**Kick-off: solar surveillance rover with camera**

Colleges and training centres ask us for a rover that shows solar charging, remote driving, live video, satellite positioning and metal finding in one machine. We build each one to order for a single customer, whose name must show on top. Expect 40 a year.

**Use**
- A student drives it from a web page and watches live pictures.
- It shows its position outdoors and signals a tin lid lying on the floor.
- It reaches at least 0.3 m/s, crosses mat edges 5 mm high, and turns round in an aisle 600 mm wide.
- A session lasts one hour, with the wheels running a third of the time.
- The control and charging electronics must be open to view from above.
- It works in dry rooms and dry yards, at 5 to 35 °C.

**Power**
- The electrical system is 12 V.
- An empty battery must refill in three sunny days of five good hours each, or overnight (12 hours) from the 12 V AC transformers that customers already own.
- The battery must be changeable without soldering.
- A switch on the rover must cut the drives.

**Size and strength**
- Mass is 2.5 kg at most, since students carry it.
- It must fit a storage box 450 x 400 x 200 mm inside, ready to run.
- A jammed wheel may see 0.45 N m. Nothing between motor and chassis may give way.

**Money and means**
- Parts should cost no more than $150, for a selling price near $350.
- We are an electronics workshop. There is no money for moulds or dies, and one technician builds each rover with hand tools.

## Design

**What the brief asks of the drive**

I plan for 2.0 kg, so each wheel carries 2.0 × 9.81 / 4 = 4.9 N. At a friction of 0.7 and a wheel radius of 36.5 mm, a wheel slips at 4.9 × 0.7 × 0.0365 = 0.13 N m. That is the most a turn on the spot can ask with the load shared evenly. The jammed wheel, at 0.45 N m, sizes the joints.

**1. Turning between desks: four fixed wheels, steered by skidding**

A steered front axle with the same 205 mm wheelbase and 35° of lock turns about a point 205 / tan 35° = 293 mm from the rear axle's middle. Its outer front wheel then sweeps a circle of about 1 m, too wide for the aisle. Running the two sides against each other turns the rover about its own middle. The farthest corner, on the panel, lies 231 mm out, so it sweeps 0.46 m.

Two driven wheels and a castor would save two motors. But a 40 mm castor under the deck needs a push of 0.9 times its load to mount a 5 mm edge, and it swings sideways at each reversal. A driven 73 mm wheel lifts itself over with 4.9 N × 18.4 mm = 0.09 N m, so all four are driven.

**2. Gearmotors and wheels: bought whole**

Each wheel has a 12 V centre-shaft gearmotor rated at 0.15 N m. Behind the driver and its fuse it turns at 100 rpm and stalls at 0.46 N m. Ground speed is π × 73 mm × 100 / 60 = 0.38 m/s. The gearmotor's own bearings have to carry the overhung wheel, up to 9.8 N some 30 mm outside the boss; the maker's side-load limit is to be checked.

A radial M3 screw joins the hub to the 6 mm shaft. At 0.45 N m it sees 0.45 / 0.003 = 150 N, or 33 MPa on its 4.5 mm² core.

**3. The deck: one flat board**

The deck is 4 mm MDF, 308 x 240 mm. A thin steel or aluminium plate would also be strong enough, but it costs more, needs insulation under the solder sides, and would put a sheet of metal 38 mm above the metal detector's board.

With the whole weight in the middle of the 317 mm track, the bending moment is 19.6 × 317 / 4 = 1550 N mm. At the switch opening that gives about 2 MPa, and MDF takes ten times as much.

**4. Motor brackets: one shape for four corners**

Each bracket is an angle of 2 mm DC01 steel, zinc-coated. Its foot has four holes, of which each corner uses two. The gearbox is held by its M14 boss and nut. To keep the case from turning at 0.45 N m, the nut must clamp with 0.45 / (0.15 × 0.009) = 330 N. About 1 N m on the spanner gives that, and the technician can easily apply more.

**5. Sun at the back, circuits at the front**

A panel over the whole deck would hide the electronics. I use a stock framed panel of 198 x 190 mm over the rear half, overhanging the deck by 56 mm. The front half stays open.

The panel gives 3.5 W at 17 V, so 0.2 A. Fifteen hours of sun bring 3.1 Ah, against about 1.8 Ah to refill a 1.5 Ah battery. A panel of half the power would bring 1.5 Ah and fail.

The customer's name is on a card strip of 14 x 150 mm, glued to the glass between the cells and the front of the frame, where it can stay. A card of 53 x 90 mm would take larger letters, but it would cover four of the 36 cells. They are in series, so it would have to come off for charging.

Four M3 screws come up through the deck into clinch nuts in the frame. Spacers 3 mm thick lift the frame over the 2.4 mm nut of the rear left bracket, which reaches under its edge.

**6. A battery that a simple charger can look after**

Three sealed lead-acid blocks of 4 V and 1.5 Ah make the 12 V pack. Lithium cells would be lighter, but they need balancing and protection. Lead-acid needs a current limit and one voltage, 13.65 V at 25 °C, corrected for temperature.

The pack has a 3 A fuse and a keyed plug. Four reclosable fasteners hold it. Each bears on the 9 mm flat of a block, so together they hold 4 × 25 × 9 × 0.25 = 225 N. The charging board sits on top of the pack on foam pads. Its current limiter is on the upper side, since underneath it would be hidden from view. The limiter's transistor lies on its cooling copper, clear of the two plugs.

The panel or transformer uses a two-way plug, and a bridge behind it takes either polarity. The battery lead uses a three-way plug with its middle empty, so neither plug closes a circuit on the other's socket.

**7. Bought modules, three boards of our own**

One large custom board would look tidier, but at 40 a year its development weighs on the price, and modules are easier to explain to students. Motor driver, 5 V converter, controller, camera, GPS and detector are all stock. We make only the charging board, the carrier board that shares out 5 V and signals, and the motor board, all in FR4. Their bridge, blocking diode, limiter control parts, signal divider and motor fuses are not in the model yet and have to be added.

The motor board gives each motor a 0.3 A resettable fuse. With both its motors stalled, a driver channel carries 1.4 A of the 2 A allowed.

**8. Where the sensors look**

- **Camera:** fixed upright at the front edge, glued to a PVC post. The lens ends 3.6 mm ahead of the deck, which keeps the deck out of the picture. A pan mount would add cost, and the rover can turn instead.
- **Detector:** its coil hangs 18 mm above the floor on two PVC posts, level with the gearboxes' undersides. It has its own 9 V battery, away from motor noise. A 10 k resistor in its signal line limits what it feeds into the controller when the main switch is off.
- **GPS antenna:** at the front left corner, open to the sky.

**9. Leads**

Motor feeds pass round the deck's rear edge and run in clips underneath. The panel's leads arch over the glass to the charging board. Motor, 5 V and battery plugs are keyed.

**How the pieces are made**

- **Deck:** routed, with its holes and switch pocket, so it needs no tooling.
- **Brackets:** laser-cut and bent. The foot holes are drilled after bending, because the nearer row lies close to the bend.
- **Foam pads and name strip:** cut flat.
- **Posts:** sawn from one PVC strip, 14 x 17 mm.
- **Boards:** etched and soldered in-house.

**Order of assembly**

1. Bolt the brackets under the deck.
2. Solder the motor leads on the bench, push each gearmotor through its bracket and tighten its nut. Fit the wheels.
3. Stick on spacers, pads and fasteners. Screw on the motor board and plug in the motors.
4. Press the clinch nuts into the panel's frame, screw the panel down from below, glue the name strip to its glass and snap in the switch.
5. Press on the pack, then the charging board.
6. Set the converter to 5.0 V before gluing it down. Fix the other modules, posts and detector.
7. Wire up, and plug in the pack last.

For a new battery, pull its two plugs, lift the charging board off and peel the pack from its fasteners. The board's foam pads are renewed with it.

**Check against the brief**

- **Speed 0.3 m/s:** met on a charged battery, 0.38 m/s; on a nearly empty one, to be tested.
- **600 mm aisle:** met, 0.46 m swept.
- **5 mm mat edge:** met on torque, 0.09 of 0.15 N m with the load shared. A wheel that carries half the weight needs 0.18 N m for a moment, within the 0.45 N m peak. The edge asks for a friction of 18.4 / 31.5 = 0.58, under the 0.7 assumed. The lowest lead hangs about 15 mm up.
- **Box:** met, about 382 x 339 x 160 mm with the wire loops.
- **2.5 kg:** met by estimate, 2.0 kg (bought parts 1.5, the rest 0.5); to be weighed.
- **12 V:** met, 3 × 4 V.
- **Jammed wheel:** met by calculation, with the boss nut properly tightened. The bracket's two screws, 30 mm apart along the deck, then see 0.45 / 0.030 = 15 N each. That bends the foot at about 20 MPa and the deck at under 8; DC01 yields above 140 and MDF breaks near 20.
- **One-hour session:** the average is (1.4 + 2 × 0.25) / 3 = 0.63 A, or 2.4 h at rated capacity. Real capacity is lower at this current; to be tested.
- **Solar refill:** to be tested. The name strip is clear of the cells, but the sleeve and the leads on the glass still shade about a quarter of one cell. That leaves about 2.3 Ah against 1.8 Ah, and the end of the charge is slow.
- **Overnight refill:** 1.8 / 0.25 = 7 h plus a slow finish; to be tested.
- **Battery change without soldering:** met with a ready-wired pack, since the links between its blocks are soldered.
- **Switch cuts the drives:** met. There is no brake; gear friction stops the wheels.
- **Electronics in view:** met for the charging, driver and carrier boards. How hot the limiter and its cooling copper get within reach of fingers has to be measured. The controller stands on edge, and the motor board and detector are under the deck; the buyer has to say whether that will do.
- **Customer's name on top:** met, on the strip, which stays on for charging. Whether it reads well at that size has to be tried.
- **Driving from a web page, video, position, tin lid, 5 to 35 °C:** to be tested.
- **Parts cost:** not costed. The MDF deck, stock modules and single bracket shape serve it. The parts list has to be priced against the $150 before release.
- **No moulds, hand tools:** no piece needs a mould or die of its own. Routing the deck and laser-cutting the brackets go beyond hand tools and have to be bought in.

**Weak spots still open**

- There is no suspension. On an uneven floor two wheels may carry everything and need 0.25 N m to skid. That draws about 0.4 A, above the 0.3 A that a motor fuse is sure to hold. The protection must be reworked to hold 0.4 A and still trip at the 0.7 A stall.
- Nothing cuts the battery off when it runs low. A flat pack must be charged with the main switch off. A low-voltage cut-off has to be added.
- The battery and the wire loops can shade the panel in low sun. If the solar refill falls short, the loops must be laid lower.
- The small jumper plugs are not keyed and need polarity marks.
- The detector is switched by swinging its battery snap off one stud. The buyer is to be asked whether it needs a proper switch.
- Neither the MDF nor the open circuits stand rain; the brief asks only for dry use.

design.py (build123d, millimetres) builds the pieces and their assembly, and ends with product, the parts list, where each made piece names the folder of its shop programs. Its other words: bodies: what moves as one, the first standing still; joins: how the copies of a body hold; joints: a tree, each at 0 in the pose drawn; rolls: how it runs on the floor; cables: drawn only; order: each copy with the way it comes from, and how far; show: about six seconds of the product at work; along: threaded on before the wire is fixed; yearly: how many are made in a year; spec: the ratings, loads, sizes and flows of such a product; drives: what moves each axis. Part 1 of 2:

FILE: design.py
"""Solar surveillance rover: four skid-steered wheels, a solar panel, a Wi-Fi camera, GPS and a metal detector."""
import math

from build123d import *


# Deck and wheel stations; +x is forward, +y is the rover's left
DECK_L, DECK_W = 308, 240
DECK_T = 4
DECK_Z = 62  # top face
FRONT_X, REAR_X = 101, -104
TYRE_D = 73
AXLE_Z = TYRE_D / 2
LEAD_HOLE, LEAD_HOLES = 6, [(37, 36), (1, 48)]  # down to the main switch, and up from it
SPACER_D, SPACER_T, DECK_SCREW_L = 7, 3, 12  # under the panel and over the motor board
STATIONS = [  # name, x, side, hub screw's angle from upright, bolt row behind the axle, bolt row ahead of it
    ("front right", FRONT_X, -1, 180, 0, 1),
    ("front left", FRONT_X, 1, 180, 1, 0),
    ("rear right", REAR_X, -1, -20, 0, 1),
    ("rear left", REAR_X, 1, 20, 0, 1),
]

# Motor bracket
BRACKET_Y, BRACKET_W, BRACKET_T = 121, 41, 2
BRACKET_DROP, BRACKET_CORNER, BOSS_HOLE = 14, 2, 14.5
BRACKET_FOOT, BRACKET_BEND = 26, 2
BOLT_SPAN, BOLT_ROWS, BOLT_D, BOLT_HOLE, BOLT_L = 30, (8, 19), 3, 3.4, 25
AXLE_DROP = DECK_Z - DECK_T - AXLE_Z

# Gearmotor, a stock centre-shaft unit: z runs outward along the axle from the face that bears on the bracket
BOSS_D, BOSS_L, BOSS_PITCH, BOSS_EDGE = 14, 9.5, 1, 0.7
SHAFT_D, CROSS_HOLE_Z = 6, 24.5
SHAFT_END, SHAFT_EDGE, SHAFT_INSET, PLAY = 36, 0.5, 4, 0.06
CUP_D, CUP_L, CUP_EDGE, COVER_T, COVER_R, COVER_HEAD = 37, 21.5, 1.5, 2, 15.5, 4
MOTOR_D, MOTOR_L, MOTOR_BEARING, MOTOR_TAG_R = 24.4, 31, 6, 8
MOTOR_END = -CUP_L - MOTOR_L

# Wheel, a stock one for 6 mm shafts: z runs outward from its inner face
WHEEL_Z, WHEEL_W = 28, 22.5
RIM_D, RIM_SEAT, RIM_BORE, RIM_FLANGE = 68, 66, 63, 1
HUB_D, HUB_PROUD, HUB_SEAT, HUB_SPOT = 14, 7.5, 6.5, 6.4
HUB_SCREW, HUB_SCREW_L, HUB_SCREW_HOLE = 3, 8, 3.2
HUB_HEAD_D, HUB_HEAD_H, HUB_SLOT = 5.5, 2, 0.8  # ISO 1207
WEB_Z, WEB_BLEND, HUB_BLEND = 11, 5, 2
WEB_T = 3
CARCASS_D, TYRE_W = 69.5, WHEEL_W - 2 * RIM_FLANGE
LUGS, LUG_W, LUG_SLANT = 24, 4.5, 30

# Solar panel, a stock framed module
PANEL_L, PANEL_W, PANEL_H, PANEL_X, PANEL_Y = 198, 190, 17, -111, 5
RAIL_LIP = 6.5
RAIL_WALL, RAIL_FOOT = 1.2, 12
FIXING_X, FIXING_INSET = (-31, 81), 7  # the holes of a side rail's foot that are screwed to the deck
CLINCH_HOLE, CLINCH_SHANK, CLINCH_D, CLINCH_H = 4.2, 0.9, 6.3, 1.5  # self-clinching nut M3
GLASS_T, BACK_T = 3.6, 0.4  # glass with its two films, and the back sheet
CELL_T = 0.2
CELL_L, CELL_W, CELL_PITCH, CELL_COLUMNS, RIBBON_W, STRING_GAP = 38, 14, 17, 9, 1.5, 5
STRING_Y = (STRING_GAP + RIBBON_W) / 2 + CELL_L
BUS_L, BUS_W = 21, 5
BOX_X, BOX_Y, BOX_L, BOX_W, BOX_H, BOX_WALL, BOX_LEADS = -68, -35, 30, 40, 11, 1.5, 6
CARD_L, CARD_W, CARD_T, CARD_X, CARD_Y = 14, 150, 0.5, 84.5, 0  # between the cells and the front rail's lip
PAD_L, PAD_W, PAD_T, PAD_R = 20, 7, 3, 1  # double-sided foam tape
LAMINATE_T = GLASS_T + BACK_T
LAMINATE_Z = PANEL_H - RAIL_WALL - LAMINATE_T
LAMINATE_L, LAMINATE_W = (size - 2 * RAIL_WALL for size in (PANEL_L, PANEL_W))

# Batteries
BLOCK_L, BLOCK_W, BLOCK_H, BLOCK_R, BLOCK_LID, BATTERY_FRONT, BATTERY_Y = 87, 23, 35, 7, 11, 80, -5.5
VENT_W, VENT_H, VENT_Z, SEAM = 15, 18, 14, 0.5  # the cover over a block's valve
TAB_Y, TAB_Z, TAB_L, TAB_W, TAB_T = 6, 29, 3, 3, 0.5
CAP_D, CAP_H, CAP_LEAD_Z = 7, 6, 2  # hot-melt over each battery tab and motor tag
PP3_L, PP3_W, PP3_H, PP3_RIM, STUD_PITCH, STUD_D, STUD_H = 26.5, 17.5, 45, 0.5, 12.7, 5.7, 3  # IEC 6F22
SNAP_L, SNAP_W, SNAP_H = 26, 14, 5
SNAP_OFF = 95  # degrees off the minus stud: the detector is switched off
FASTENER_L, FASTENER_W, FASTENER_T = 25, 17, 2.5  # reclosable pads, 0.25 N/mm2: 40 N at a stud of the 9 V block, 220 N under the pack
FUSE_L, FUSE_W, FUSE_T, FUSE_CAP, FUSE_Z = 30, 16, 10, 12, 15  # in-line holder of an ISO 8820-3 mini blade fuse, 16.3 x 10.9 x 3.8
FUSE_STEP, FUSE_PITCH, FUSE_GRIP = 1, 8, 4
LINK_L, LINK_W, LINK_H, LINK_PITCH, LINK_WALL = 16, 8, 6, 3, 1  # the pack's keyed connector
LINK_NOSE, LINK_GRIP, LINK_KEY = 7, 8, 1.2

# Main switch: a KCD1 snap-in rocker in its standard 19.2 x 12.9 cut-out
SWITCH_X, SWITCH_Y, SWITCH_L, SWITCH_W, SWITCH_DEPTH, SWITCH_PLAY = 20, 45, 19, 12.7, 11, 0.2
BEZEL_L, BEZEL_W, BEZEL_T, CATCH_W, CATCH_T, CATCH_L, BARB = 21, 15, 2, 5, 0.8, 7, 0.6
ROCKER_L, ROCKER_W, ROCKER_H, ROCKER_Z, ROCKER_TILT = 14, 10, 3, 1, 12
SWITCH_TAG, SWITCH_TAG_L, SWITCH_TAG_W, SWITCH_TAG_T = 3.5, 6, 4.8, 0.8
FLAG_L, FLAG_W, FLAG_H, FLAG_OFFSET, FLAG_LEAD_Z = 11, 3.6, 9.5, 1.5, -7.5  # insulated receptacles on its tags
RECESS_L, RECESS_W, RECESS_R, RECESS_DEPTH = 24, 18, 3, 1.5  # it leaves a panel of 2.5 for the catches
CUTOUT_L, CUTOUT_W, RELIEF_D, RELIEF_INSET = SWITCH_L + SWITCH_PLAY, SWITCH_W + SWITCH_PLAY, 3, 1

# Boards and modules: blocks are (x, y, length, width, height), cans are (x, y, diameter, height)
PCB_T = 1.6
PITCH, POST, POST_L, POST_TAIL, STRIP_H, PLUG_H, POST_HOLE = 2.54, 0.64, 6, 3, 2.5, 14, 1  # 2.54 mm headers
PLUG_WAYS = {"Single plug": 1, "Twin plug": 2, "Four way plug": 4, "Five way plug": 5}
GRIP = 0.04  # a sprung contact closes so far on its pin or stud
PIN_PRESS = 0.02  # a header's plastic is so much tighter than its pins
CHARGER_L, CHARGER_W = 62, 70
LIMITER_X, LIMITER_Y, LIMITER_LEG = -17, 12, 7.25  # its legs go down so far from its middle
CHARGER_SOCKETS = [(-0.5, -20, 180), (5.5, -2.5, 90)]  # pin 1 and heading: panel or transformer; battery, pin 1 minus
SOURCE_WAYS = 2
BATTERY_WAYS = 3  # the middle way is empty, so that neither plug closes a circuit on the other's socket
SOCKET_END, SOCKET_W, SOCKET_H, SOCKET_HOLE, HOUSING_W, HOUSING_H = 1.5, 5.8, 3.2, 1.2, 4.8, 12.5  # KK 254
LOCK_Y, LOCK_H = -2, 11  # the face of its lock wall
XH_PITCH, XH_L, XH_W, XH_H, XH_Y, XH_WALL, XH_FLOOR, XH_PLUG_H, XH_KEY = 2.5, 7.4, 5.75, 7, -0.5, 0.75, 2, 8, 1.5  # JST XH
MOTOR_BOARD_L, MOTOR_BOARD_W, MOTOR_BOARD_HOLES, BOARD_HOLE = 54, 46, 44, 3.2
MOTOR_SOCKET_PITCH, MOTOR_SOCKET_Y = 14, 16  # a row for each side: motor, feed, motor
CARRIER_L, CARRIER_W, CARRIER_WAYS = 28, 83, 5
CARRIER_ROWS, CARRIER_INLET_Y = (35, 27, 10, -8, -27), 19  # spare, spare, camera, GPS, controller; the keyed 5 V inlet
CARRIER_PIN_1 = -(CARRIER_WAYS - 1) / 2 * PITCH
DRIVER_W, DRIVER_HOLES, MODULE_HOLE = 43, 37, 3
SINK_W, SINK_H, SINK_Y, SINK_BASE, SINK_FINS, FIN_T = 23, 24, 10, 2.5, 6, 1.2
DRIVER_CHIPS = [(0, 7.75, 20, 4.5, 15), (4, 0, 6.5, 6, 2.3), *[(x, y, 4.3, 2.6, 2.2) for x in (-16.5, 16.5) for y in (1, 5, 9, 13)]]
DRIVER_CANS = [(-9, -2.5, 6.3, 7.7), (4.5, -8, 6.3, 7.7)]
DRIVER_HEADER = (2.5, -17.5)
BRIDGE_LEGS, BRIDGE_TAB_T, BRIDGE_TAB_H, BRIDGE_SCREW_D = 8, 1.6, 7, 5.5
TERMINAL_W, TERMINAL_DEPTH, TERMINAL_H, TERMINAL_ENTRY = 5, 7.5, 10, 3.5
TERMINALS = [(-12.5, -17.5, 0), (-7.5, -17.5, 0), (-2.5, -17.5, 0),  # 12 V, ground, 5 V
             (-17.5, -4.5, -90), (-17.5, -9.5, -90), (17.5, -4.5, 90), (17.5, -9.5, 90)]  # right motors, left motors
BUCK_L, BUCK_W, BUCK_PAD_X, BUCK_PAD_Y = 44, 22, 20, 8.5
BUCK_CHIPS = [(-7, 5.5, 10, 9, 4.4), (6, -1.5, 12, 12, 6), (-6, -7.5, 4.5, 2.8, 2.2)]
BUCK_CANS = [(-17, 0, 8, 10), (17, 0, 8, 10)]
BUCK_HOLES = [(-14.5, 8), (14.5, -8)]
BUCK_TRIMMER = (6.5, 8, 9.5, 4.8, 10)
DAB_D, DAB_H = 8, 5
DRIVER_LAMP, BUCK_LAMP, NANO_LAMP = (-2, -10.5, 2, 1.2, 1), (13.5, 7, 2, 1.2, 1), (-10.5, 4, 2, 1.2, 1)
NANO_L, NANO_W, NANO_ROWS, NANO_PINS = 45, 18, 6 * PITCH, 15
NANO_USB = (19.5, 0, 9, 7.6, 3.9)
NANO_CHIPS = [(-1.5, 0, 3.5, 6, 2), *[(-8, y, 2, 1.2, 0.8) for y in (-4, -1.4, 1.4, 4)]]
CAMERA_W, CAMERA_H, CAMERA_ROWS, CAMERA_PINS, CAMERA_PIN_1 = 27, 40, 9 * PITCH, 8, 4
LENS_Y, LENS_BASE, LENS_D, LENS_L, CARD_SLOT = 12, 8.5, 7, 6, (0, 9, 15, 15, 2)
LENS_LEAD = [(0, 28, 15, 5, 2), (0, 21.5, 6, 8, 0.3)]  # socket and its flex lead
FLASH = (-10, 30, 3.5, 3, 1)
RADIO, RADIO_CAN = (0, 27, 18, 25.5, 0.8), (0, 23.5, 16, 17.5, 2.4)
STRIP_L, STRIP_W, CAMERA_POST_H = 14, 17, 28  # the PVC strip that the posts are sawn from
GPS_L, GPS_W, GPS_HOLES = 36, 26, (31, 21)
GPS_CAN, GPS_SOCKET, GPS_HEADER = (2.5, 0, 12, 16, 2.4), (15.5, 6.5, 3, 3, 2.4), (-15.5, -1.5 * PITCH)
GPS_CHIPS = [(-8, 3, 3, 1.6, 1.2), (-8, -1, 3, 1.6, 1.2), (0.5, -10.5, 5, 4, 1.6), (11, 5, 1.6, 2, 1), (9, -10.5, 2, 1.2, 1)]
GPS_CELL, GPS_EYE = (-7.5, -8.5, 5, 2), (15, -2)
ANTENNA_W, ANTENNA_R, ANTENNA_BASE, ANTENNA_T, ANTENNA_BOARD, PATCH_W = 25, 3, 3, 4, 0.8, 20
DETECTOR_W, DETECTOR_Z = 52, 18.4  # the coil faces the floor from this height
DETECTOR_POST_H = DECK_Z - DECK_T - DETECTOR_Z - PCB_T
DETECTOR_L, COIL_X, COIL_WINDOW, COIL_TURNS, COIL_PITCH = 62, -7, 18, 9, 1.5
BUZZER = (24, 16, 12, 9)
DETECTOR_CHIPS = [(21, -6, 4.6, 3.6, 6), (21, -13, 4.6, 3.6, 6), (21, 5, 4.6, 3.6, 6)]
DETECTOR_CANS = [(28, 6.5, 5, 8), (27, -4, 6.5, 5)]
DETECTOR_DISCS = [(27.5, -18, 4.5, 6), (26, -12.5, 3.5, 6)]
RESISTOR_L, RESISTOR_W, RESISTOR_T = 9, 3, 2.2  # the sleeved end of the detector's signal lead
LASER_L, LASER_W, LASER_D, LASER_BARREL = 18, 15, 6.5, 14
TO220_W, TO220_BODY, TO220_T, TO220_TAB, TO220_LEG = 10, 9, 4.5, 6.5, 12
SPLICE_L, SPLICE_D, SPLICE_Z, SLEEVE_L, SLEEVE_W, SLEEVE_T = 31, 9, 2, 18, 5, 3
WIRE_D, THIN_D, WIRE_ENTRY = 1.7, 1.3, 1.9
HOOK_BASE, HOOK_W, HOOK_H, HOOK_T, HOOK_GAP = 12, 6, 3, 1, 1.4  # cable clips under the deck

# Where the units stand
PANEL = Pos(PANEL_X, PANEL_Y, DECK_Z + SPACER_T)
PANEL_FIXINGS = [(PANEL_X + x, PANEL_Y + side * (PANEL_W / 2 - FIXING_INSET)) for x in FIXING_X for side in (-1, 1)]
JUNCTION_BOX = PANEL * Pos(BOX_X, BOX_Y, LAMINATE_Z)
BLOCKS = [Pos(BATTERY_FRONT, BATTERY_Y + k * BLOCK_W, DECK_Z + FASTENER_T) for k in (-1, 0, 1)]
CHARGER = Pos(33, -1.5, DECK_Z + FASTENER_T + BLOCK_H + PAD_T) * Rot(Z=5)
MOTOR_BOARD = Pos(-55, 0, DECK_Z - DECK_T - SPACER_T) * Rot(X=180)  # its parts hang in free air
MOTOR_BOARD_FIXINGS = [(MOTOR_BOARD.position.X + end * MOTOR_BOARD_HOLES / 2, MOTOR_BOARD.position.Y) for end in (-1, 1)]
CARRIER = Pos(97.5, -4, DECK_Z + PAD_T) * Rot(Z=3)
DRIVER = Pos(12.5, -85.5, DECK_Z + PAD_T) * Rot(Z=6)
BUCK = Pos(32.5, 70, DECK_Z) * Rot(Z=6)
GPS = Pos(93, 66, DECK_Z)
ANTENNA = Pos(134, 95, DECK_Z)
NANO = Pos(72, -101, DECK_Z + NANO_W / 2) * Rot(Z=-14) * Rot(X=90)
CAMERA = Pos(148, 0, DECK_Z) * Rot(Z=90) * Rot(X=90)
DETECTOR = Pos(132, 0, DETECTOR_Z)
DETECTOR_POSTS = [DETECTOR * Pos(COIL_X + side * (COIL_WINDOW + STRIP_L) / 2, 0, PCB_T) for side in (-1, 1)]
RESISTOR = DETECTOR * Pos(23, -21, -RESISTOR_T / 2) * Rot(Z=-90)  # on the solder side, clear of the coil
LASER = Pos(144, 28, DECK_Z - DECK_T) * Rot(X=180)
PP3 = Pos(52, -55.5, DECK_Z + FASTENER_T)
SNAP = PP3 * Pos(STUD_PITCH / 2, 0, PP3_H + 1) * Rot(Z=SNAP_OFF - 180)  # it turns on the plus stud and is the detector's switch
REGULATOR = Pos(109, -57, DECK_Z)
SWITCH = Pos(SWITCH_X, SWITCH_Y, DECK_Z - RECESS_DEPTH)  # left of the battery, facing up
FLAGS = [SWITCH * Rot(Z=angle) * Pos(-SWITCH_TAG, 0, -SWITCH_DEPTH) for angle in (180, 0)]  # in, out
FUSE = BLOCKS[0] * Pos(0, 0, FUSE_Z)
LINK = Pos(58, 35, DECK_Z + LINK_H / 2)
SPLICE = Pos(124.5, -37, DECK_Z) * Rot(Z=115)
SLEEVE = PANEL * Pos(35.5, 10, LAMINATE_Z + LAMINATE_T + SLEEVE_T / 2) * Rot(Z=90)
FASTENERS = [PP3, *[BLOCKS[k] * Pos(x, 0) for k in (0, 2) for x in (-68, -28)]]
CHARGER_PADS = ((0, -64, 0), (1, -68, 0), (1, -29, -1), (2, -62, -2))  # block and place, clear of the limiter's legs
PADS = [
    *[BLOCKS[k] * Pos(x, y, BLOCK_H) for k, x, y in CHARGER_PADS],
    *[CARRIER * Pos(x, y, -PAD_T) * Rot(Z=90) for x in (-10, 10) for y in (-24, 24)],
    *[DRIVER * Pos(0, y, -PAD_T) for y in (-10, 12)],
]
HOOKS = [Pos(x, y, DECK_Z - DECK_T) * Rot(Z=heading)  # right and left feed, then two for each front motor's lead
         for x, y, heading in ((-138, -58, 35), (-138, 10, 55), (0, -22, 0), (55, -22, 0), (0, 22, 0), (55, 22, 0))]

ON = (Align.CENTER, Align.CENTER, Align.MIN)
UNDER = (Align.CENTER, Align.CENTER, Align.MAX)


def polar(r, angle):
    return r * math.cos(math.radians(angle)), r * math.sin(math.radians(angle))


def half_section(*points):
    """The sketch of a round piece, from (radius, z) corners."""
    with BuildSketch(Plane.XZ) as sketch:
        Polygon(*points, align=None)
    return sketch.sketch


def add_blocks(rows, z=PCB_T):
    for x, y, length, width, height in rows:
        with Locations((x, y, z)):
            Box(length, width, height, align=ON)


def add_cans(rows, z=PCB_T):
    for x, y, d, height in rows:
        with Locations((x, y, z)):
            Cylinder(d / 2, height, align=ON)


def add_header(place, ways):
    """A pin strip along x from its first pin."""
    with Locations(place * Pos((ways - 1) / 2 * PITCH, 0)):
        Box(ways * PITCH, PITCH, STRIP_H, align=ON)
        with GridLocations(PITCH, 0, ways, 1):
            Box(POST, POST, STRIP_H + POST_L, align=ON)


# Chassis

def bolt_places():
    return [(x + along * BOLT_SPAN / 2, side * (BRACKET_Y - BOLT_ROWS[row]))
            for _, x, side, _, *rows in STATIONS for along, row in zip((-1, 1), rows)]


def make_deck():
    with BuildPart() as deck:
        with BuildSketch():
            Rectangle(DECK_L, DECK_W)
        extrude(amount=-DECK_T)
        with Locations(*bolt_places(), *PANEL_FIXINGS, *MOTOR_BOARD_FIXINGS):
            Hole(BOLT_HOLE / 2)
        with Locations(*LEAD_HOLES):
            Hole(LEAD_HOLE / 2)
        with BuildSketch(Pos(SWITCH_X, SWITCH_Y)):
            RectangleRounded(RECESS_L, RECESS_W, RECESS_R)
        extrude(amount=-RECESS_DEPTH, mode=Mode.SUBTRACT)
        with BuildSketch(Pos(SWITCH_X, SWITCH_Y)):
            Rectangle(CUTOUT_L, CUTOUT_W)
            with GridLocations(CUTOUT_L - 2 * RELIEF_INSET, CUTOUT_W - 2 * RELIEF_INSET, 2, 2):
                Circle(RELIEF_D / 2)
        extrude(amount=-DECK_T, mode=Mode.SUBTRACT)
    return deck.part


def make_motor_bracket():
    """The foot's top is z = 0 and the leg's outer face y = 0."""
    height = AXLE_DROP + BRACKET_DROP
    with BuildPart() as bracket:
        with BuildSketch(Plane.YZ) as section:
            Polygon((0, 0), (0, -height), (BRACKET_T, -height), (BRACKET_T, -BRACKET_T), (BRACKET_FOOT, -BRACKET_T), (BRACKET_FOOT, 0), align=None)
            fillet(section.vertices().sort_by_distance((BRACKET_T, -BRACKET_T, 0))[0], BRACKET_BEND)
            fillet(section.vertices().sort_by_distance((0, 0, 0))[0], BRACKET_BEND + BRACKET_T)
        extrude(amount=BRACKET_W / 2, both=True)
        fillet(bracket.edges().filter_by(Axis.Y).group_by(Axis.Z)[0] + bracket.edges().filter_by(Axis.Z).group_by(Axis.Y)[-1], BRACKET_CORNER)
        with Locations(*[(along * BOLT_SPAN / 2, row, 0) for along in (-1, 1) for row in BOLT_ROWS]):
            Hole(BOLT_HOLE / 2)
        with Locations(Pos(0, 0, -AXLE_DROP) * Rot(X=90)):
            Hole(BOSS_HOLE / 2)
    return bracket.part


def make_foam_pad():
    with BuildPart() as pad:
        with BuildSketch():
            RectangleRounded(PAD_L, PAD_W, PAD_R)
        extrude(amount=PAD_T)
    return pad.part


def make_spacer():
    with BuildPart() as spacer:
        Cylinder(SPACER_D / 2, SPACER_T, align=ON)
        Hole(BOLT_HOLE / 2)
    return spacer.part


# Gearmotor

def make_motor():
    """The case: threaded boss, gearbox with its screwed cover, motor can and two solder tags."""
    boss, cup, can, bore, bearing, joint = BOSS_D / 2, CUP_D / 2, MOTOR_D / 2, SHAFT_D / 2, MOTOR_BEARING / 2, COVER_T - CUP_L
    with BuildPart() as motor:
        revolve(half_section((0, MOTOR_END - 1.5), (bearing, MOTOR_END - 1.5), (bearing, MOTOR_END), (can, MOTOR_END), (can, -CUP_L), (cup, -CUP_L),
                             (cup, joint - SEAM), (cup - SEAM, joint), (cup, joint + SEAM), (cup, -CUP_EDGE), (cup - CUP_EDGE, 0), (boss, 0),
                             (boss, BOSS_L - BOSS_EDGE), (boss - BOSS_EDGE, BOSS_L), (bore, BOSS_L), (bore, -SHAFT_INSET), (0, -SHAFT_INSET)), Axis.Z)
        with Locations((0, 0, -CUP_L)):
            with PolarLocations(COVER_R, 3):
                Cylinder(COVER_HEAD / 2, 1.6, align=UNDER)
        add_blocks([(side * MOTOR_TAG_R, 0, TAB_T, TAB_W, TAB_L) for side in (-1, 1)], MOTOR_END - TAB_L)
    return motor.part


def make_output_shaft():
    """It comes with a tapped cross hole for the wheel's screw."""
    with BuildPart() as shaft:
        with Locations((0, 0, PLAY - SHAFT_INSET)):
            Cylinder((SHAFT_D - PLAY) / 2, SHAFT_END + SHAFT_INSET - PLAY, align=ON)
        chamfer(shaft.edges().group_by(Axis.Z)[-1], SHAFT_EDGE)
        with Locations(Pos(0, 0, CROSS_HOLE_Z) * Rot(Y=90)):
            Hole(HUB_SCREW / 2)
    return shaft.part


# Wheel

def make_hub():
    bore, boss, inside, seat, flange = (d / 2 for d in (SHAFT_D, HUB_D, RIM_BORE, RIM_SEAT, RIM_D))
    screw_z = CROSS_HOLE_Z - WHEEL_Z
    with BuildPart() as hub:
        revolve(half_section((bore + 0.5, -HUB_PROUD), (boss, -HUB_PROUD), (boss, WEB_Z), (inside, WEB_Z), (inside, 0), (flange, 0),
                             (flange, RIM_FLANGE), (seat, RIM_FLANGE), (seat, WHEEL_W - RIM_FLANGE), (flange, WHEEL_W - RIM_FLANGE), (flange, WHEEL_W),
                             (inside, WHEEL_W), (inside, WEB_Z + WEB_T), (bore, WEB_Z + WEB_T), (bore, 0.5 - HUB_PROUD)), Axis.Z)
        for r, z, blend in ((boss, WEB_Z, HUB_BLEND), (inside, WEB_Z, WEB_BLEND), (inside, WEB_Z + WEB_T, WEB_BLEND)):
            fillet(hub.edges().filter_by(GeomType.CIRCLE).sort_by_distance((r, 0, z))[0], blend)
        with BuildSketch(Plane.YZ.offset(HUB_SEAT)):
            with Locations((0, screw_z)):
                Circle(HUB_SPOT / 2)
        extrude(amount=boss, mode=Mode.SUBTRACT)
        with BuildSketch(Plane.YZ):
            with Locations((0, screw_z)):
                Circle(HUB_SCREW_HOLE / 2)
        extrude(amount=boss, mode=Mode.SUBTRACT)
    return hub.part


def make_tyre():
    """Two staggered rows of slanted lugs on a thin band."""
    half, lean = TYRE_W / 2, TYRE_W / 4 * math.tan(math.radians(LUG_SLANT))
    with BuildPart() as tyre:
        Cylinder(CARCASS_D / 2, TYRE_W)
        for row in (-1, 1):
            angles = [(k + row / 4) * 360 / LUGS for k in range(LUGS)]
            with BuildSketch(*[Plane(polar(RIM_SEAT / 2, angle), polar(1, angle + 90), polar(1, angle)) for angle in angles]):
                corners = [(lean - LUG_W / 2, 0), (lean + LUG_W / 2, 0), (LUG_W / 2 - lean, row * half), (-LUG_W / 2 - lean, row * half)]
                Polygon(*corners[::row], align=None)
            extrude(amount=TYRE_D - RIM_SEAT)
        Cylinder(TYRE_D / 2, TYRE_W, mode=Mode.INTERSECT)
        Hole(RIM_SEAT / 2)
    return tyre.part


# Solar panel

RAIL_SECTION = [(0, 0), (RAIL_FOOT, 0), (RAIL_FOOT, RAIL_WALL), (RAIL_WALL, RAIL_WALL), (RAIL_WALL, LAMINATE_Z - RAIL_WALL), (RAIL_LIP, LAMINATE_Z - RAIL_WALL),
                (RAIL_LIP, LAMINATE_Z), (RAIL_WALL, LAMINATE_Z), (RAIL_WALL, PANEL_H - RAIL_WALL), (RAIL_LIP, PANEL_H - RAIL_WALL), (RAIL_LIP, PANEL_H), (0, PANEL_H)]


def rail(length, holes=()):
    with BuildPart() as part:
        with BuildSketch(Plane.YZ):
            Polygon(*RAIL_SECTION, align=None)
        extrude(amount=length / 2, both=True)
        for end in (-1, 1):
            split(bisect_by=Plane((end * length / 2, 0, 0), z_dir=(end, 1, 0)), keep=Keep.BOTTOM)
        for x in holes:
            with Locations((x, FIXING_INSET, RAIL_WALL)):
                Hole(CLINCH_HOLE / 2, RAIL_WALL)
    return part.part


def make_side_rail():
    return rail(PANEL_L, [end * x for x in FIXING_X for end in (-1, 1)])


def make_end_rail():
    return rail(PANEL_W)


def make_back_sheet():
    with BuildPart() as sheet:
        Box(LAMINATE_L, LAMINATE_W, BACK_T, align=ON)
    return sheet.part


def make_cells():
    with BuildPart() as cells:
        with GridLocations(CELL_PITCH, 2 * STRING_Y, CELL_COLUMNS, 2):
            with GridLocations(0, CELL_L + RIBBON_W, 1, 2):
                Box(CELL_W, CELL_L, CELL_T, align=ON)
    return cells.part


def make_ribbons():
    span = CELL_COLUMNS * CELL_PITCH + BUS_W
    with BuildPart() as ribbons:
        with GridLocations(0, 2 * STRING_Y, 1, 2):
            Box(span, RIBBON_W, CELL_T, align=ON)
        with GridLocations(span + BUS_W, 2 * STRING_Y + RIBBON_W - BUS_L, 2, 2):
            Box(BUS_W, BUS_L, CELL_T, align=ON)
    return ribbons.part


def make_laminate():
    cells, ribbons = make_cells(), make_ribbons()
    with BuildPart() as laminate:
        Box(LAMINATE_L, LAMINATE_W, GLASS_T, align=ON)
        with Locations((0, 0, GLASS_T - CELL_T)):
            add([cells, ribbons], mode=Mode.SUBTRACT)
    return laminate.part


def make_junction_box():
    with BuildPart() as box:
        with BuildSketch():
            RectangleRounded(BOX_L, BOX_W, 3)
        extrude(amount=-BOX_H)
        offset(amount=-BOX_WALL, openings=box.faces().sort_by(Axis.Z)[-1])
        add_blocks([(side * BOX_LEADS / 2, 0, 4, 8, BOX_H - 3) for side in (-1, 1)], BOX_WALL - BOX_H)
        with BuildSketch(Plane.XZ.offset(BOX_W / 2)):
            with Locations(*[(side * BOX_LEADS / 2, -BOX_H / 2) for side in (-1, 1)]):
                Circle(WIRE_D / 2)
        extrude(amount=-BOX_WALL, mode=Mode.SUBTRACT)
    return box.part


def make_label_card():
    """A strip with the customer's name; it is clear of the cells and stays on."""
    with BuildPart() as card:
        Box(CARD_L, CARD_W, CARD_T, align=ON)
    return card.part


# Supply

def make_battery_block():
    """It lies on its narrow side; the lid's face is x = 0."""
    with BuildPart() as block:
        for start, length, inset in ((0, BLOCK_LID, 0), (BLOCK_LID, 0.6, 0.5), (BLOCK_LID + 0.6, BLOCK_L - BLOCK_LID - 0.6, 0)):
            with BuildSketch(Plane.YZ.offset(-start)):
                with Locations((0, BLOCK_H / 2)):
                    RectangleRounded(BLOCK_W - 2 * inset, BLOCK_H - 2 * inset, BLOCK_R - inset)
            extrude(amount=-length)
        with BuildSketch(Plane.YZ):
            with Locations((0, VENT_Z)):
                RectangleRounded(VENT_W, VENT_H, 2)
                RectangleRounded(VENT_W - 2 * SEAM, VENT_H - 2 * SEAM, 2 - SEAM, mode=Mode.SUBTRACT)
        extrude(amount=-SEAM, mode=Mode.SUBTRACT)
        add_blocks([(TAB_L / 2, side * TAB_Y, TAB_L, TAB_W, TAB_T) for side in (-1, 1)], TAB_Z - TAB_T / 2)
    return block.part


def make_terminal_cap():
    """It covers a soldered tab and grips its leads, which leave toward +x."""
    with BuildPart() as cap:
        Cylinder(CAP_D / 2, CAP_H, align=ON)
        fillet(cap.edges().group_by(Axis.Z)[-1], CAP_D / 2 - 0.5)
        Box(TAB_W, TAB_T, TAB_L, align=ON, mode=Mode.SUBTRACT)
        with BuildSketch(Plane.YZ.offset(TAB_W / 2)):
            with Locations((0, CAP_LEAD_Z)):
                SlotOverall(2 * WIRE_D, WIRE_D)
        extrude(amount=CAP_D, mode=Mode.SUBTRACT)
    return cap.part


def make_battery_fastener():
    """Both halves, pressed together."""
    with BuildPart() as fastener:
        Box(FASTENER_L, FASTENER_W, FASTENER_T, align=UNDER)
    return fastener.part


def make_switch():
    """The bezel's underside is z = 0; a sprung catch at each end hooks under the deck."""
    end, panel = SWITCH_L / 2, DECK_T - RECESS_DEPTH
    with BuildPart() as switch:
        with BuildSketch():
            RectangleRounded(BEZEL_L, BEZEL_W, 1)
        extrude(amount=BEZEL_T)
        Box(SWITCH_L, SWITCH_W, SWITCH_DEPTH, align=UNDER)
        with Locations((0, 0, -0.6)):
            Box(ROCKER_L + 1.2, ROCKER_W + 0.4, BEZEL_T + 1, align=ON, mode=Mode.SUBTRACT)
        with Locations(*[(side * end, 0, 0.5 - panel) for side in (-1, 1)]):
            Box(4 * CATCH_T, CATCH_W + 1, CATCH_L + 0.5, align=UNDER, mode=Mode.SUBTRACT)
        with BuildSketch(Plane.XZ):
            Polygon((end - CATCH_T, -panel), (end - CATCH_T, -panel - CATCH_L), (end, -panel - CATCH_L), (end, -panel - CATCH_L / 2), (end + BARB, -panel), align=None)
            mirror(about=Plane.YZ)
        extrude(amount=CATCH_W / 2, both=True)
        add_blocks([(side * SWITCH_TAG, 0, SWITCH_TAG_T, SWITCH_TAG_W, SWITCH_TAG_L) for side in (-1, 1)], -SWITCH_DEPTH - SWITCH_TAG_L)
    return switch.part


def make_rocker():
    """It tips about y."""
    end = ROCKER_L / 2
    with BuildPart() as rocker:
        with BuildSketch(Plane.XZ):
            Polygon((-end, 0), (0, -1.55), (end, 0), (end, ROCKER_H), (0, ROCKER_H / 2), (-end, ROCKER_H), align=None)
        extrude(amount=ROCKER_W / 2, both=True)
    return rocker.part


def make_tag_receptacle():
    """It pushes up onto a tag; its lead leaves toward +y."""
    with BuildPart() as receptacle:
        with Locations((0, FLAG_OFFSET)):
            Box(FLAG_W, FLAG_L, FLAG_H, align=UNDER)
        Box(SWITCH_TAG_T - GRIP, SWITCH_TAG_W + 0.2, SWITCH_TAG_L + 0.2, align=UNDER, mode=Mode.SUBTRACT)
        with Locations(Pos(0, 0, FLAG_LEAD_Z) * Rot(X=-90)):
            Cylinder(WIRE_D / 2, FLAG_L, align=ON, mode=Mode.SUBTRACT)
    return receptacle.part


def make_fuse():
    """The holder's back is x = 0; both leads enter its foot, y = 0, and its cap lifts off the fuse toward +y."""
    with BuildPart() as fuse:
        for length, inset in ((FUSE_L - FUSE_CAP, 0), (FUSE_L, FUSE_STEP)):
            with BuildSketch(Plane.XZ):
                with Locations((FUSE_T / 2, 0)):
                    RectangleRounded(FUSE_T - 2 * inset, FUSE_W - 2 * inset, 2)
            extrude(amount=-length)
        with BuildSketch(Plane.XZ):
            with Locations(*[(FUSE_T / 2, side * FUSE_PITCH / 2) for side in (-1, 1)]):
                SlotOverall(2 * WIRE_D, WIRE_D)
        extrude(amount=-FUSE_GRIP, mode=Mode.SUBTRACT)
    return fuse.part


def link_nose(play):
    """The connector's section: two cut corners key it."""
    with BuildSketch(Plane.YZ) as nose:
        Rectangle(LINK_W - 2 * LINK_WALL + play, LINK_H - 2 * LINK_WALL + play)
        chamfer(nose.vertices().group_by(Axis.Y)[-1], LINK_KEY)
    return nose.sketch


def add_link_entries(x):
    with Locations(*[Pos(x, side * LINK_PITCH / 2) * Rot(Y=90) for side in (-1, 1)]):
        Cylinder(WIRE_D / 2, LINK_GRIP, mode=Mode.SUBTRACT)


def make_battery_socket():
    """Its mouth is x = 0."""
    with BuildPart() as socket:
        Box(LINK_L, LINK_W, LINK_H, align=(Align.MAX, Align.CENTER, Align.CENTER))
        extrude(link_nose(0), -LINK_NOSE, mode=Mode.SUBTRACT)
        add_link_entries(-LINK_L)
    return socket.part


def make_battery_plug():
    with BuildPart() as plug:
        Box(LINK_GRIP, LINK_W, LINK_H - LINK_WALL, align=(Align.MIN, Align.CENTER, Align.CENTER))
        extrude(link_nose(GRIP), 0.5 - LINK_NOSE)
        chamfer(plug.edges().group_by(Axis.X)[0], 0.4)
        add_link_entries(LINK_GRIP)
    return plug.part


def make_small_battery():
    with BuildPart() as battery:
        with BuildSketch():
            RectangleRounded(PP3_L, PP3_W, 3)
        extrude(amount=PP3_H)
        with BuildSketch(Plane.XY.offset(PP3_H)):
            RectangleRounded(PP3_L - 3, PP3_W - 3, 1.5)
        extrude(amount=-PP3_RIM, mode=Mode.SUBTRACT)
        add_cans([(side * STUD_PITCH / 2, 0, STUD_D, STUD_H + PP3_RIM) for side in (-1, 1)], PP3_H - PP3_RIM)
        fillet(battery.edges().group_by(Axis.Z)[-1], 0.8)
        with Locations((-STUD_PITCH / 2, 0, PP3_H + STUD_H)):
            Hole(1.5, 1.5)
    return battery.part


def make_battery_snap():
    """One of its two sockets is at the origin."""
    with BuildPart() as snap:
        with BuildSketch():
            with Locations((STUD_PITCH / 2, 0)):
                SlotOverall(SNAP_L, SNAP_W)
                Rectangle(5, SNAP_W / 2 + 3, align=(Align.CENTER, Align.MIN))
        extrude(amount=SNAP_H)
        fillet(snap.edges().group_by(Axis.Z)[-1], 1)
        with Locations((0, 0), (STUD_PITCH, 0)):
            Cylinder((STUD_D - GRIP) / 2, STUD_H - 1, align=ON, mode=Mode.SUBTRACT)
    return snap.part


def make_regulator():
    """TO-220, lying on its back with its legs toward -y."""
    with BuildPart() as regulator:
        Box(TO220_W, TO220_BODY, TO220_T, align=ON)
    return regulator.part


def make_regulator_frame():
    tab_y = (TO220_BODY + TO220_TAB) / 2
    with BuildPart() as frame:
        add_blocks([(0, tab_y, TO220_W, TO220_TAB, 1.3)], 0)
        with Locations((0, tab_y)):
            Hole(1.8)
        add_blocks([(k * PITCH, -(TO220_BODY + TO220_LEG) / 2, 0.9, TO220_LEG, 0.5) for k in (-1, 0, 1)], 2.25)
    return frame.part



def charger_sockets():
    return [Pos(x, y, PCB_T) * Rot(Z=heading) for x, y, heading in CHARGER_SOCKETS]


def motor_sockets():
    """Pin 1 and heading: rear motor, feed and front motor of the right side, then front motor, feed and rear motor of the left."""
    return [(side * (k * MOTOR_SOCKET_PITCH - XH_PITCH / 2), side * MOTOR_SOCKET_Y, 90 - 90 * side) for side in (1, -1) for k in (-1, 0, 1)]


def make_motor_board():
    with BuildPart() as board:
        Box(MOTOR_BOARD_L, MOTOR_BOARD_W, PCB_T, align=ON)
        with GridLocations(MOTOR_BOARD_HOLES, 0, 2, 1):
            Hole(BOARD_HOLE / 2)
        with Locations(*[Pos(x, y) * Rot(Z=heading) * Pos(k * XH_PITCH, 0) for x, y, heading in motor_sockets() for k in range(2)]):
            Hole(POST_HOLE / 2)
    return board.part


def make_charging_board():
    with BuildPart() as board:
        Box(CHARGER_L, CHARGER_W, PCB_T, align=ON)
        with Locations(*[socket * Pos(k * PITCH, 0) for socket, ways in zip(charger_sockets(), (SOURCE_WAYS, BATTERY_WAYS)) for k in range(ways)]):
            Hole(SOCKET_HOLE / 2)
        with Locations(*[(LIMITER_X + k * PITCH, LIMITER_Y - LIMITER_LEG) for k in (-1, 0, 1)]):
            Hole(SOCKET_HOLE / 2)
    return board.part


def make_limiter():
    """The limiter's transistor, TO-220: it lies on its cooling copper, with its legs bent down through the board."""
    tab_y = (TO220_BODY + TO220_TAB) / 2
    with BuildPart() as limiter:
        add_blocks([(0, 0, TO220_W, TO220_BODY, TO220_T), (0, tab_y, TO220_W, TO220_TAB, 1.3)], 0)
        with Locations((0, tab_y)):
            Hole(1.8)
        add_blocks([(k * PITCH, -(TO220_BODY / 2 + LIMITER_LEG) / 2, 0.7, LIMITER_LEG - TO220_BODY / 2, 0.5) for k in (-1, 0, 1)], 2.25)
        add_blocks([(k * PITCH, -LIMITER_LEG, 0.7, 0.5, POST_TAIL + 2.75) for k in (-1, 0, 1)], -POST_TAIL)
    return limiter.part


def make_carrier_board():
    with BuildPart() as board:
        Box(CARRIER_L, CARRIER_W, PCB_T, align=ON)
        with Locations(*[(0, y) for y in CARRIER_ROWS]):
            with GridLocations(PITCH, 0, CARRIER_WAYS, 1):
                Hole(POST_HOLE / 2)
        with Locations(*[(CARRIER_PIN_1 + k * XH_PITCH, CARRIER_INLET_Y) for k in range(2)]):
            Hole(POST_HOLE / 2)
    return board.part


def socket_pin(height):
    with BuildPart() as pin:
        add_blocks([(0, 0, POST, POST, POST_TAIL + height)], -POST_TAIL)
    return pin.part


def make_charging_pin():
    return socket_pin(SOCKET_H + POST_L)


def make_battery_lead_pin():
    return make_charging_pin()


def make_lead_pin():
    return socket_pin(XH_H)


def make_header_pin():
    return socket_pin(STRIP_H + POST_L)


def pin_row(ways, pitch=PITCH):
    return [Pos(k * pitch, 0) for k in range(ways)]


def cut_pin_holes(places):
    with Locations(*places):
        Box(POST - PIN_PRESS, POST - PIN_PRESS, 2 * SOCKET_H, mode=Mode.SUBTRACT)


def lock_socket(ways):
    """Its lock wall, toward -y, keys the plug."""
    span, wall = (ways - 1) * PITCH, SOCKET_W / 2 + LOCK_Y
    with BuildPart() as socket:
        add_blocks([(span / 2, 0, span + 2 * SOCKET_END, SOCKET_W, SOCKET_H), (span / 2, LOCK_Y - wall / 2, span, wall, LOCK_H)], 0)
        cut_pin_holes(pin_row(ways))
    return socket.part


def make_charging_socket():
    return lock_socket(SOURCE_WAYS)


def make_battery_lead_socket():
    return lock_socket(BATTERY_WAYS)


def housing(ways, length, width, height, y=0, pitch=PITCH, pin=POST_L):
    """A crimp housing along x from its first way: sockets below, wire entries above."""
    with BuildPart() as plug:
        with Locations(((ways - 1) / 2 * pitch, 0)):
            with Locations((0, y)):
                Box(length, width, height, align=ON)
            with GridLocations(pitch, 0, ways, 1):
                Box(POST - GRIP, POST - GRIP, height, align=ON, mode=Mode.SUBTRACT)
                with Locations((0, 0, pin)):
                    Box(WIRE_ENTRY, WIRE_ENTRY, height, align=ON, mode=Mode.SUBTRACT)
    return plug.part


def lock_plug(ways):
    """Its ways lie off centre, so that it meets the lock wall if turned round; the two outer ones hold contacts, which catch in windows."""
    body = housing(ways, (ways - 1) * PITCH + 2 * SOCKET_END, HOUSING_W, HOUSING_H, LOCK_Y + HOUSING_W / 2)
    with BuildPart() as plug:
        add(body)
        with Locations(*[(k * PITCH, LOCK_Y + HOUSING_W, 2) for k in range(ways)]):
            Box(1.2, 1.4, 4.5, align=ON, mode=Mode.SUBTRACT)
        for empty in pin_row(ways)[1:-1]:
            with Locations(empty):
                Box(WIRE_ENTRY, WIRE_ENTRY, HOUSING_H, align=ON, mode=Mode.SUBTRACT)
    return plug.part


def make_charging_plug():
    return lock_plug(SOURCE_WAYS)


def make_battery_lead_plug():
    return lock_plug(BATTERY_WAYS)


def make_lead_socket():
    """A shroud with two key slots toward +y."""
    with BuildPart() as socket:
        add_blocks([(XH_PITCH / 2, XH_Y, XH_L, XH_W, XH_H)], 0)
        with Locations((XH_PITCH / 2, XH_Y, XH_FLOOR)):
            Box(XH_L - 2 * XH_WALL, XH_W - 2 * XH_WALL, XH_H, align=ON, mode=Mode.SUBTRACT)
            with Locations(*[(side * XH_PITCH / 2, XH_W / 2) for side in (-1, 1)]):
                Box(XH_KEY, 3 * XH_WALL, XH_H, align=ON, mode=Mode.SUBTRACT)
        cut_pin_holes(pin_row(2, XH_PITCH))
    return socket.part


def make_lead_plug():
    body = housing(2, XH_L - 2 * XH_WALL - 0.2, XH_W - 2 * XH_WALL - 0.2, XH_PLUG_H, XH_Y, XH_PITCH, XH_H - XH_FLOOR)
    with BuildPart() as plug:
        add(body)
        chamfer(plug.faces().sort_by(Axis.Z)[0].outer_wire().edges(), 0.3)
        add_blocks([(k * XH_PITCH, XH_Y + XH_W / 2 - XH_WALL, XH_KEY - 0.4, 2 * XH_WALL, XH_PLUG_H - 1) for k in range(2)], 1)
    return plug.part


def jumper_plug(piece):
    ways = PLUG_WAYS[piece]
    return housing(ways, ways * PITCH - 0.1, PITCH, PLUG_H)


def make_single_plug():
    return jumper_plug("Single plug")


def make_twin_plug():
    return jumper_plug("Twin plug")


def make_four_way_plug():
    return jumper_plug("Four way plug")


def make_five_way_plug():
    return jumper_plug("Five way plug")


def make_pin_header():
    with BuildPart() as header:
        add_blocks([(-CARRIER_PIN_1, 0, CARRIER_WAYS * PITCH, PITCH, STRIP_H)], 0)
        cut_pin_holes(pin_row(CARRIER_WAYS))
    return header.part


# Bought modules

def terminal_places():
    return [Pos(x, y, PCB_T) * Rot(Z=heading) for x, y, heading in TERMINALS]


def make_driver_board():
    with BuildPart() as board:
        Box(DRIVER_W, DRIVER_W, PCB_T, align=ON)
        with GridLocations(DRIVER_HOLES, DRIVER_HOLES, 2, 2):
            Hole(MODULE_HOLE / 2)
    return board.part


def make_driver_chips():
    with BuildPart() as chips:
        add_blocks(DRIVER_CHIPS)
        add_header(Pos(*DRIVER_HEADER, PCB_T), 6)
        add_blocks([(DRIVER_HEADER[0] + k * PITCH, DRIVER_HEADER[1] + PITCH / 2, 2.3, 2 * PITCH, STRIP_H + POST_L) for k in (0, 5)])  # enable jumpers
    return chips.part


def make_driver_heat_sink():
    depth = DRIVER_W / 2 - SINK_Y
    with BuildPart() as sink:
        with BuildSketch(Plane.XY.offset(PCB_T)):
            with Locations((0, SINK_Y)):
                Rectangle(SINK_W, SINK_BASE, align=(Align.CENTER, Align.MIN))
                with GridLocations((SINK_W - FIN_T) / (SINK_FINS - 1), 0, SINK_FINS, 1):
                    Rectangle(FIN_T, depth, align=(Align.CENTER, Align.MIN))
                with GridLocations(SINK_W - FIN_T, 0, 2, 1):
                    Rectangle(FIN_T, 4.5, align=(Align.CENTER, Align.MAX))
        extrude(amount=SINK_H)
    return sink.part


def make_driver_cans():
    """Capacitors, the bridge's tab, screw and legs, the diodes' tinned ends and the terminals' screws."""
    x, y, length, width, height = DRIVER_CHIPS[0]
    screw = Pos(x, SINK_Y - BRIDGE_TAB_T, PCB_T + height + BRIDGE_TAB_H / 2) * Rot(X=90)
    with BuildPart() as cans:
        add_cans(DRIVER_CANS)
        fillet(cans.edges().group_by(Axis.Z)[-1], 0.5)
        add_blocks([(x, SINK_Y - BRIDGE_TAB_T / 2, length, BRIDGE_TAB_T, BRIDGE_TAB_H)], PCB_T + height)
        with Locations(screw):
            Cylinder(BRIDGE_SCREW_D / 2, 2, align=ON)
        with Locations(screw * Pos(0, 0, 2), screw * Pos(0, 0, 2) * Rot(Z=90)):
            Box(3, 0.7, 1, align=UNDER, mode=Mode.SUBTRACT)
        with Locations((x, y - width / 2 - 1, PCB_T)):
            with GridLocations(PITCH, 0, BRIDGE_LEGS, 1):
                Box(0.7, 2, 4.5, align=ON)
        add_blocks([(at + end * (size / 2 + 0.4), row, 0.8, 1.4, 1.1) for at, row, size, *_ in DRIVER_CHIPS[2:] for end in (-1, 1)])
        with Locations(*[place * Pos(0, 0, TERMINAL_H - 2) for place in terminal_places()]):
            Cylinder(1.6, 1.2, align=ON)
        with Locations(*[place * Pos(0, 0, TERMINAL_H - 1.4) for place in terminal_places()]):
            Box(3.2, 0.6, 1, align=ON, mode=Mode.SUBTRACT)
    return cans.part


def make_driver_terminals():
    with BuildPart() as terminals:
        with Locations(*terminal_places()):
            Box(TERMINAL_W, TERMINAL_DEPTH, TERMINAL_H, align=ON)
        with Locations(*[place * Pos(0, 0, TERMINAL_H) for place in terminal_places()]):
            Cylinder(1.8, 2, align=UNDER, mode=Mode.SUBTRACT)
        with Locations(*[place * Pos(0, -TERMINAL_DEPTH / 4, TERMINAL_ENTRY) for place in terminal_places()]):
            Box(3.2, TERMINAL_DEPTH / 2, 3.6, mode=Mode.SUBTRACT)
    return terminals.part


def make_converter_board():
    with BuildPart() as board:
        Box(BUCK_L, BUCK_W, PCB_T, align=ON)
        with Locations(*BUCK_HOLES):
            Hole(MODULE_HOLE / 2)
    return board.part


def make_converter_chips():
    x, y, width, _, height = BUCK_CHIPS[1]
    with BuildPart() as chips:
        add_blocks([BUCK_CHIPS[1]])
        fillet(chips.edges().filter_by(Axis.Z), 2.5)
        add_blocks(BUCK_CHIPS[::2])
        add_cans([(x, y, width - 2.5, height + 1)])  # the choke's core
    return chips.part


def make_converter_cans():
    x, y, _, width, _ = BUCK_CHIPS[0]
    with BuildPart() as cans:
        add_cans(BUCK_CANS)
        fillet(cans.edges().group_by(Axis.Z)[-1], 0.6)
        add_blocks([(x + k * 1.7, y - width / 2 - 2.5, 0.8, 5, 1.5) for k in range(-2, 3)])  # the regulator's legs
    return cans.part


def make_converter_trimmer():
    x, y, length, _, height = BUCK_TRIMMER
    with BuildPart() as trimmer:
        add_blocks([BUCK_TRIMMER])
        add_cans([(x - length / 2 + 1.5, y, 2.2, height + 1.5)])
    return trimmer.part


def make_glue_dab():
    with BuildPart() as dab:
        Cylinder(DAB_D / 2, DAB_H, align=ON)
        fillet(dab.edges().group_by(Axis.Z)[-1], DAB_D / 2 - 0.5)
    return dab.part


def nano_pin(row, k):
    """Row 1 is the analogue side and -1 the digital; k counts toward the USB socket."""
    return Pos((k - (NANO_PINS - 1) / 2) * PITCH, row * NANO_ROWS / 2) * Rot(X=180)


def make_controller_board():
    with BuildPart() as board:
        Box(NANO_L, NANO_W, PCB_T, align=ON)
        with GridLocations(NANO_L - 4, NANO_ROWS, 2, 2):
            Hole(0.8)
    return board.part


def make_controller_chips():
    with BuildPart() as chips:
        add_blocks(NANO_CHIPS)
        with Locations(Pos(7, 0, PCB_T) * Rot(Z=45)):
            Box(7, 7, 1.2, align=ON)
        for k in range(2):
            add_header(Pos(2 - NANO_L / 2 + k * PITCH, -PITCH, PCB_T) * Rot(Z=90), 3)
        for row in (-1, 1):
            with Locations(nano_pin(row, (NANO_PINS - 1) / 2)):
                Box(NANO_PINS * PITCH, PITCH, STRIP_H, align=ON)
    return chips.part


def make_controller_pins():
    """Header pins, their solder ends and the USB shell."""
    x, y, length, width, height = NANO_USB
    with BuildPart() as pins:
        add_blocks([NANO_USB])
        with Locations((x + 1, y, PCB_T + height / 2)):
            Box(length, width - 0.8, height - 0.8, mode=Mode.SUBTRACT)
        with GridLocations(PITCH, NANO_ROWS, NANO_PINS, 2):
            with Locations((0, 0, -STRIP_H)):
                Box(POST, POST, POST_L, align=UNDER)
            with Locations((0, 0, PCB_T)):
                Box(1.2, 1.2, 1.2, align=ON)
    return pins.part

def camera_pin(side, k):
    return Pos(side * CAMERA_ROWS / 2, CAMERA_PIN_1 + k * PITCH) * Rot(Z=90) * Rot(X=180)


def make_camera_board():
    """It stands on its edge y = 0, lens toward +z, radio and pins behind."""
    with BuildPart() as board:
        with BuildSketch():
            RectangleRounded(CAMERA_W, CAMERA_H, 1.5, align=(Align.CENTER, Align.MIN))
        extrude(amount=PCB_T)
        add_blocks([RADIO], -RADIO[-1])
        for side in (-1, 1):
            add_header(camera_pin(side, 0), CAMERA_PINS)
    return board.part


def make_camera_shields():
    with BuildPart() as shields:
        add_blocks([CARD_SLOT])
        add_blocks([RADIO_CAN], -RADIO[-1] - RADIO_CAN[-1])
    return shields.part


def make_camera_lens():
    z = PCB_T + CARD_SLOT[-1]
    with BuildPart() as lens:
        add_blocks([(0, LENS_Y, LENS_BASE, LENS_BASE, 2.5)], z)
        add_cans([(0, LENS_Y, LENS_D, LENS_L)], z)
        with Locations((0, LENS_Y, z + LENS_L)):
            Cone(1, 2.5, 0.8, align=UNDER, mode=Mode.SUBTRACT)
        add_blocks(LENS_LEAD)
    return lens.part


def chip_led(block):
    with BuildPart() as led:
        add_blocks([block])
    return led.part


def make_headlight():
    return chip_led(FLASH)


def make_driver_led():
    return chip_led(DRIVER_LAMP)


def make_converter_led():
    return chip_led(BUCK_LAMP)


def make_controller_led():
    return chip_led(NANO_LAMP)


def post(height):
    with BuildPart() as block:
        Box(STRIP_L, STRIP_W, height, align=ON)
    return block.part


def make_camera_post():
    return post(CAMERA_POST_H)


def make_detector_post():
    return post(DETECTOR_POST_H)


def make_gps_board():
    with BuildPart() as board:
        Box(GPS_L, GPS_W, PCB_T, align=ON)
        with GridLocations(*GPS_HOLES, 2, 2):
            Hole(MODULE_HOLE / 2)
        with Locations(GPS_EYE):
            Hole(2)
    return board.part


def make_gps_chips():
    with BuildPart() as chips:
        add_blocks(GPS_CHIPS)
        add_header(Pos(*GPS_HEADER, PCB_T) * Rot(Z=90), 4)
    return chips.part


def make_gps_receiver():
    """The shield with its two rows of solder pads, the antenna's socket and the back-up cell."""
    x, y, length, *_ = GPS_CAN
    with BuildPart() as receiver:
        add_blocks([GPS_CAN, GPS_SOCKET])
        with Locations((x, y, PCB_T)):
            with GridLocations(length + 0.8, 1.2, 2, 12):
                Box(0.8, 0.7, 0.6, align=ON)
        add_cans([GPS_CELL])
    return receiver.part


def make_antenna():
    with BuildPart() as antenna:
        Box(ANTENNA_W - 3, ANTENNA_W - 3, ANTENNA_BASE, align=ON)
        with BuildSketch(Plane.XY.offset(ANTENNA_BASE)):
            RectangleRounded(ANTENNA_W, ANTENNA_W, ANTENNA_R)
        extrude(amount=ANTENNA_T)
        fillet(antenna.edges().group_by(Axis.Z)[-1], 0.6)
        add_blocks([(0, 0, ANTENNA_W, ANTENNA_W, ANTENNA_BOARD)], ANTENNA_BASE - ANTENNA_BOARD)
    return antenna.part


def make_antenna_patch():
    with BuildPart() as patch:
        with BuildSketch(Plane.XY.offset(ANTENNA_BASE + ANTENNA_T)) as face:
            Rectangle(PATCH_W, PATCH_W)
            chamfer(face.vertices(), 1)
        extrude(amount=0.2)
        add_cans([(0, -2, 2.5, 0.9)], ANTENNA_BASE + ANTENNA_T)  # feed pin
    return patch.part


def make_detector_board():
    with BuildPart() as board:
        with BuildSketch():
            RectangleRounded(DETECTOR_L, DETECTOR_W, 1)
            with Locations((COIL_X, 0)):
                RectangleRounded(COIL_WINDOW, COIL_WINDOW, 1.5, mode=Mode.SUBTRACT)
            with GridLocations(DETECTOR_L - 5, DETECTOR_W - 5, 2, 2):
                Circle(1, mode=Mode.SUBTRACT)
        extrude(amount=PCB_T)
        with BuildSketch():  # the search coil's tracks, facing the floor
            with Locations((COIL_X, 0)):
                for turn in range(COIL_TURNS, 0, -1):
                    size = COIL_WINDOW + 2 * turn * COIL_PITCH
                    Rectangle(size, size)
                    Rectangle(size - COIL_PITCH, size - COIL_PITCH, mode=Mode.SUBTRACT)
        extrude(amount=-0.1)
    return board.part


def make_detector_buzzer():
    """The buzzer and the three transistors."""
    x, y, _, height = BUZZER
    with BuildPart() as buzzer:
        add_cans([BUZZER])
        with Locations((x, y, PCB_T + height)):
            Hole(1, 2)
        add_blocks(DETECTOR_CHIPS)
    return buzzer.part


def make_detector_cans():
    """The capacitor and the sensitivity trimmer."""
    x, y, d, height = DETECTOR_CANS[1]
    with BuildPart() as cans:
        add_cans(DETECTOR_CANS)
        with Locations((x, y, PCB_T + height)):
            Box(0.8, d - 2, 1, align=UNDER, mode=Mode.SUBTRACT)
    return cans.part


def make_detector_capacitors():
    with BuildPart() as capacitors:
        add_cans(DETECTOR_DISCS)
        fillet(capacitors.edges().group_by(Axis.Z)[-1], 1.5)
    return capacitors.part


def make_signal_resistor():
    """It is soldered to the buzzer's line at -x; the lead leaves toward +x."""
    with BuildPart() as resistor:
        with BuildSketch(Plane.YZ):
            SlotOverall(RESISTOR_W, RESISTOR_T)
        extrude(amount=RESISTOR_L / 2, both=True)
    return resistor.part


def make_laser():
    with BuildPart() as laser:
        Box(LASER_L, LASER_W, PCB_T, align=ON)
        with BuildSketch(Plane.YZ.offset(LASER_L / 2)):
            with Locations((0, PCB_T + LASER_D / 2 - 0.3)):
                Circle(LASER_D / 2)
        extrude(amount=-LASER_BARREL)
        with Locations(Pos(LASER_L / 2, 0, PCB_T + LASER_D / 2 - 0.3) * Rot(Y=90)):
            Hole(1.2, 2)
    return laser.part


def make_taped_splice():
    with BuildPart() as splice:
        with BuildSketch():
            SlotOverall(SPLICE_L, SPLICE_D)
        extrude(amount=SPLICE_D - 3)
        fillet(splice.edges().group_by(Axis.Z)[-1], SPLICE_D / 2 - 1)
        with Locations(*[Pos(0, side * WIRE_ENTRY / 2, SPLICE_Z) * Rot(Y=90) for side in (-1, 1)]):
            Hole(WIRE_D / 2)
    return splice.part


def make_lead_sleeve():
    with BuildPart() as sleeve:
        with BuildSketch(Plane.YZ):
            SlotOverall(SLEEVE_W, SLEEVE_T)
        extrude(amount=SLEEVE_L / 2, both=True)
        with Locations(*[Pos(0, side * WIRE_ENTRY / 2) * Rot(Y=90) for side in (-1, 1)]):
            Hole(WIRE_D / 2)
    return sleeve.part
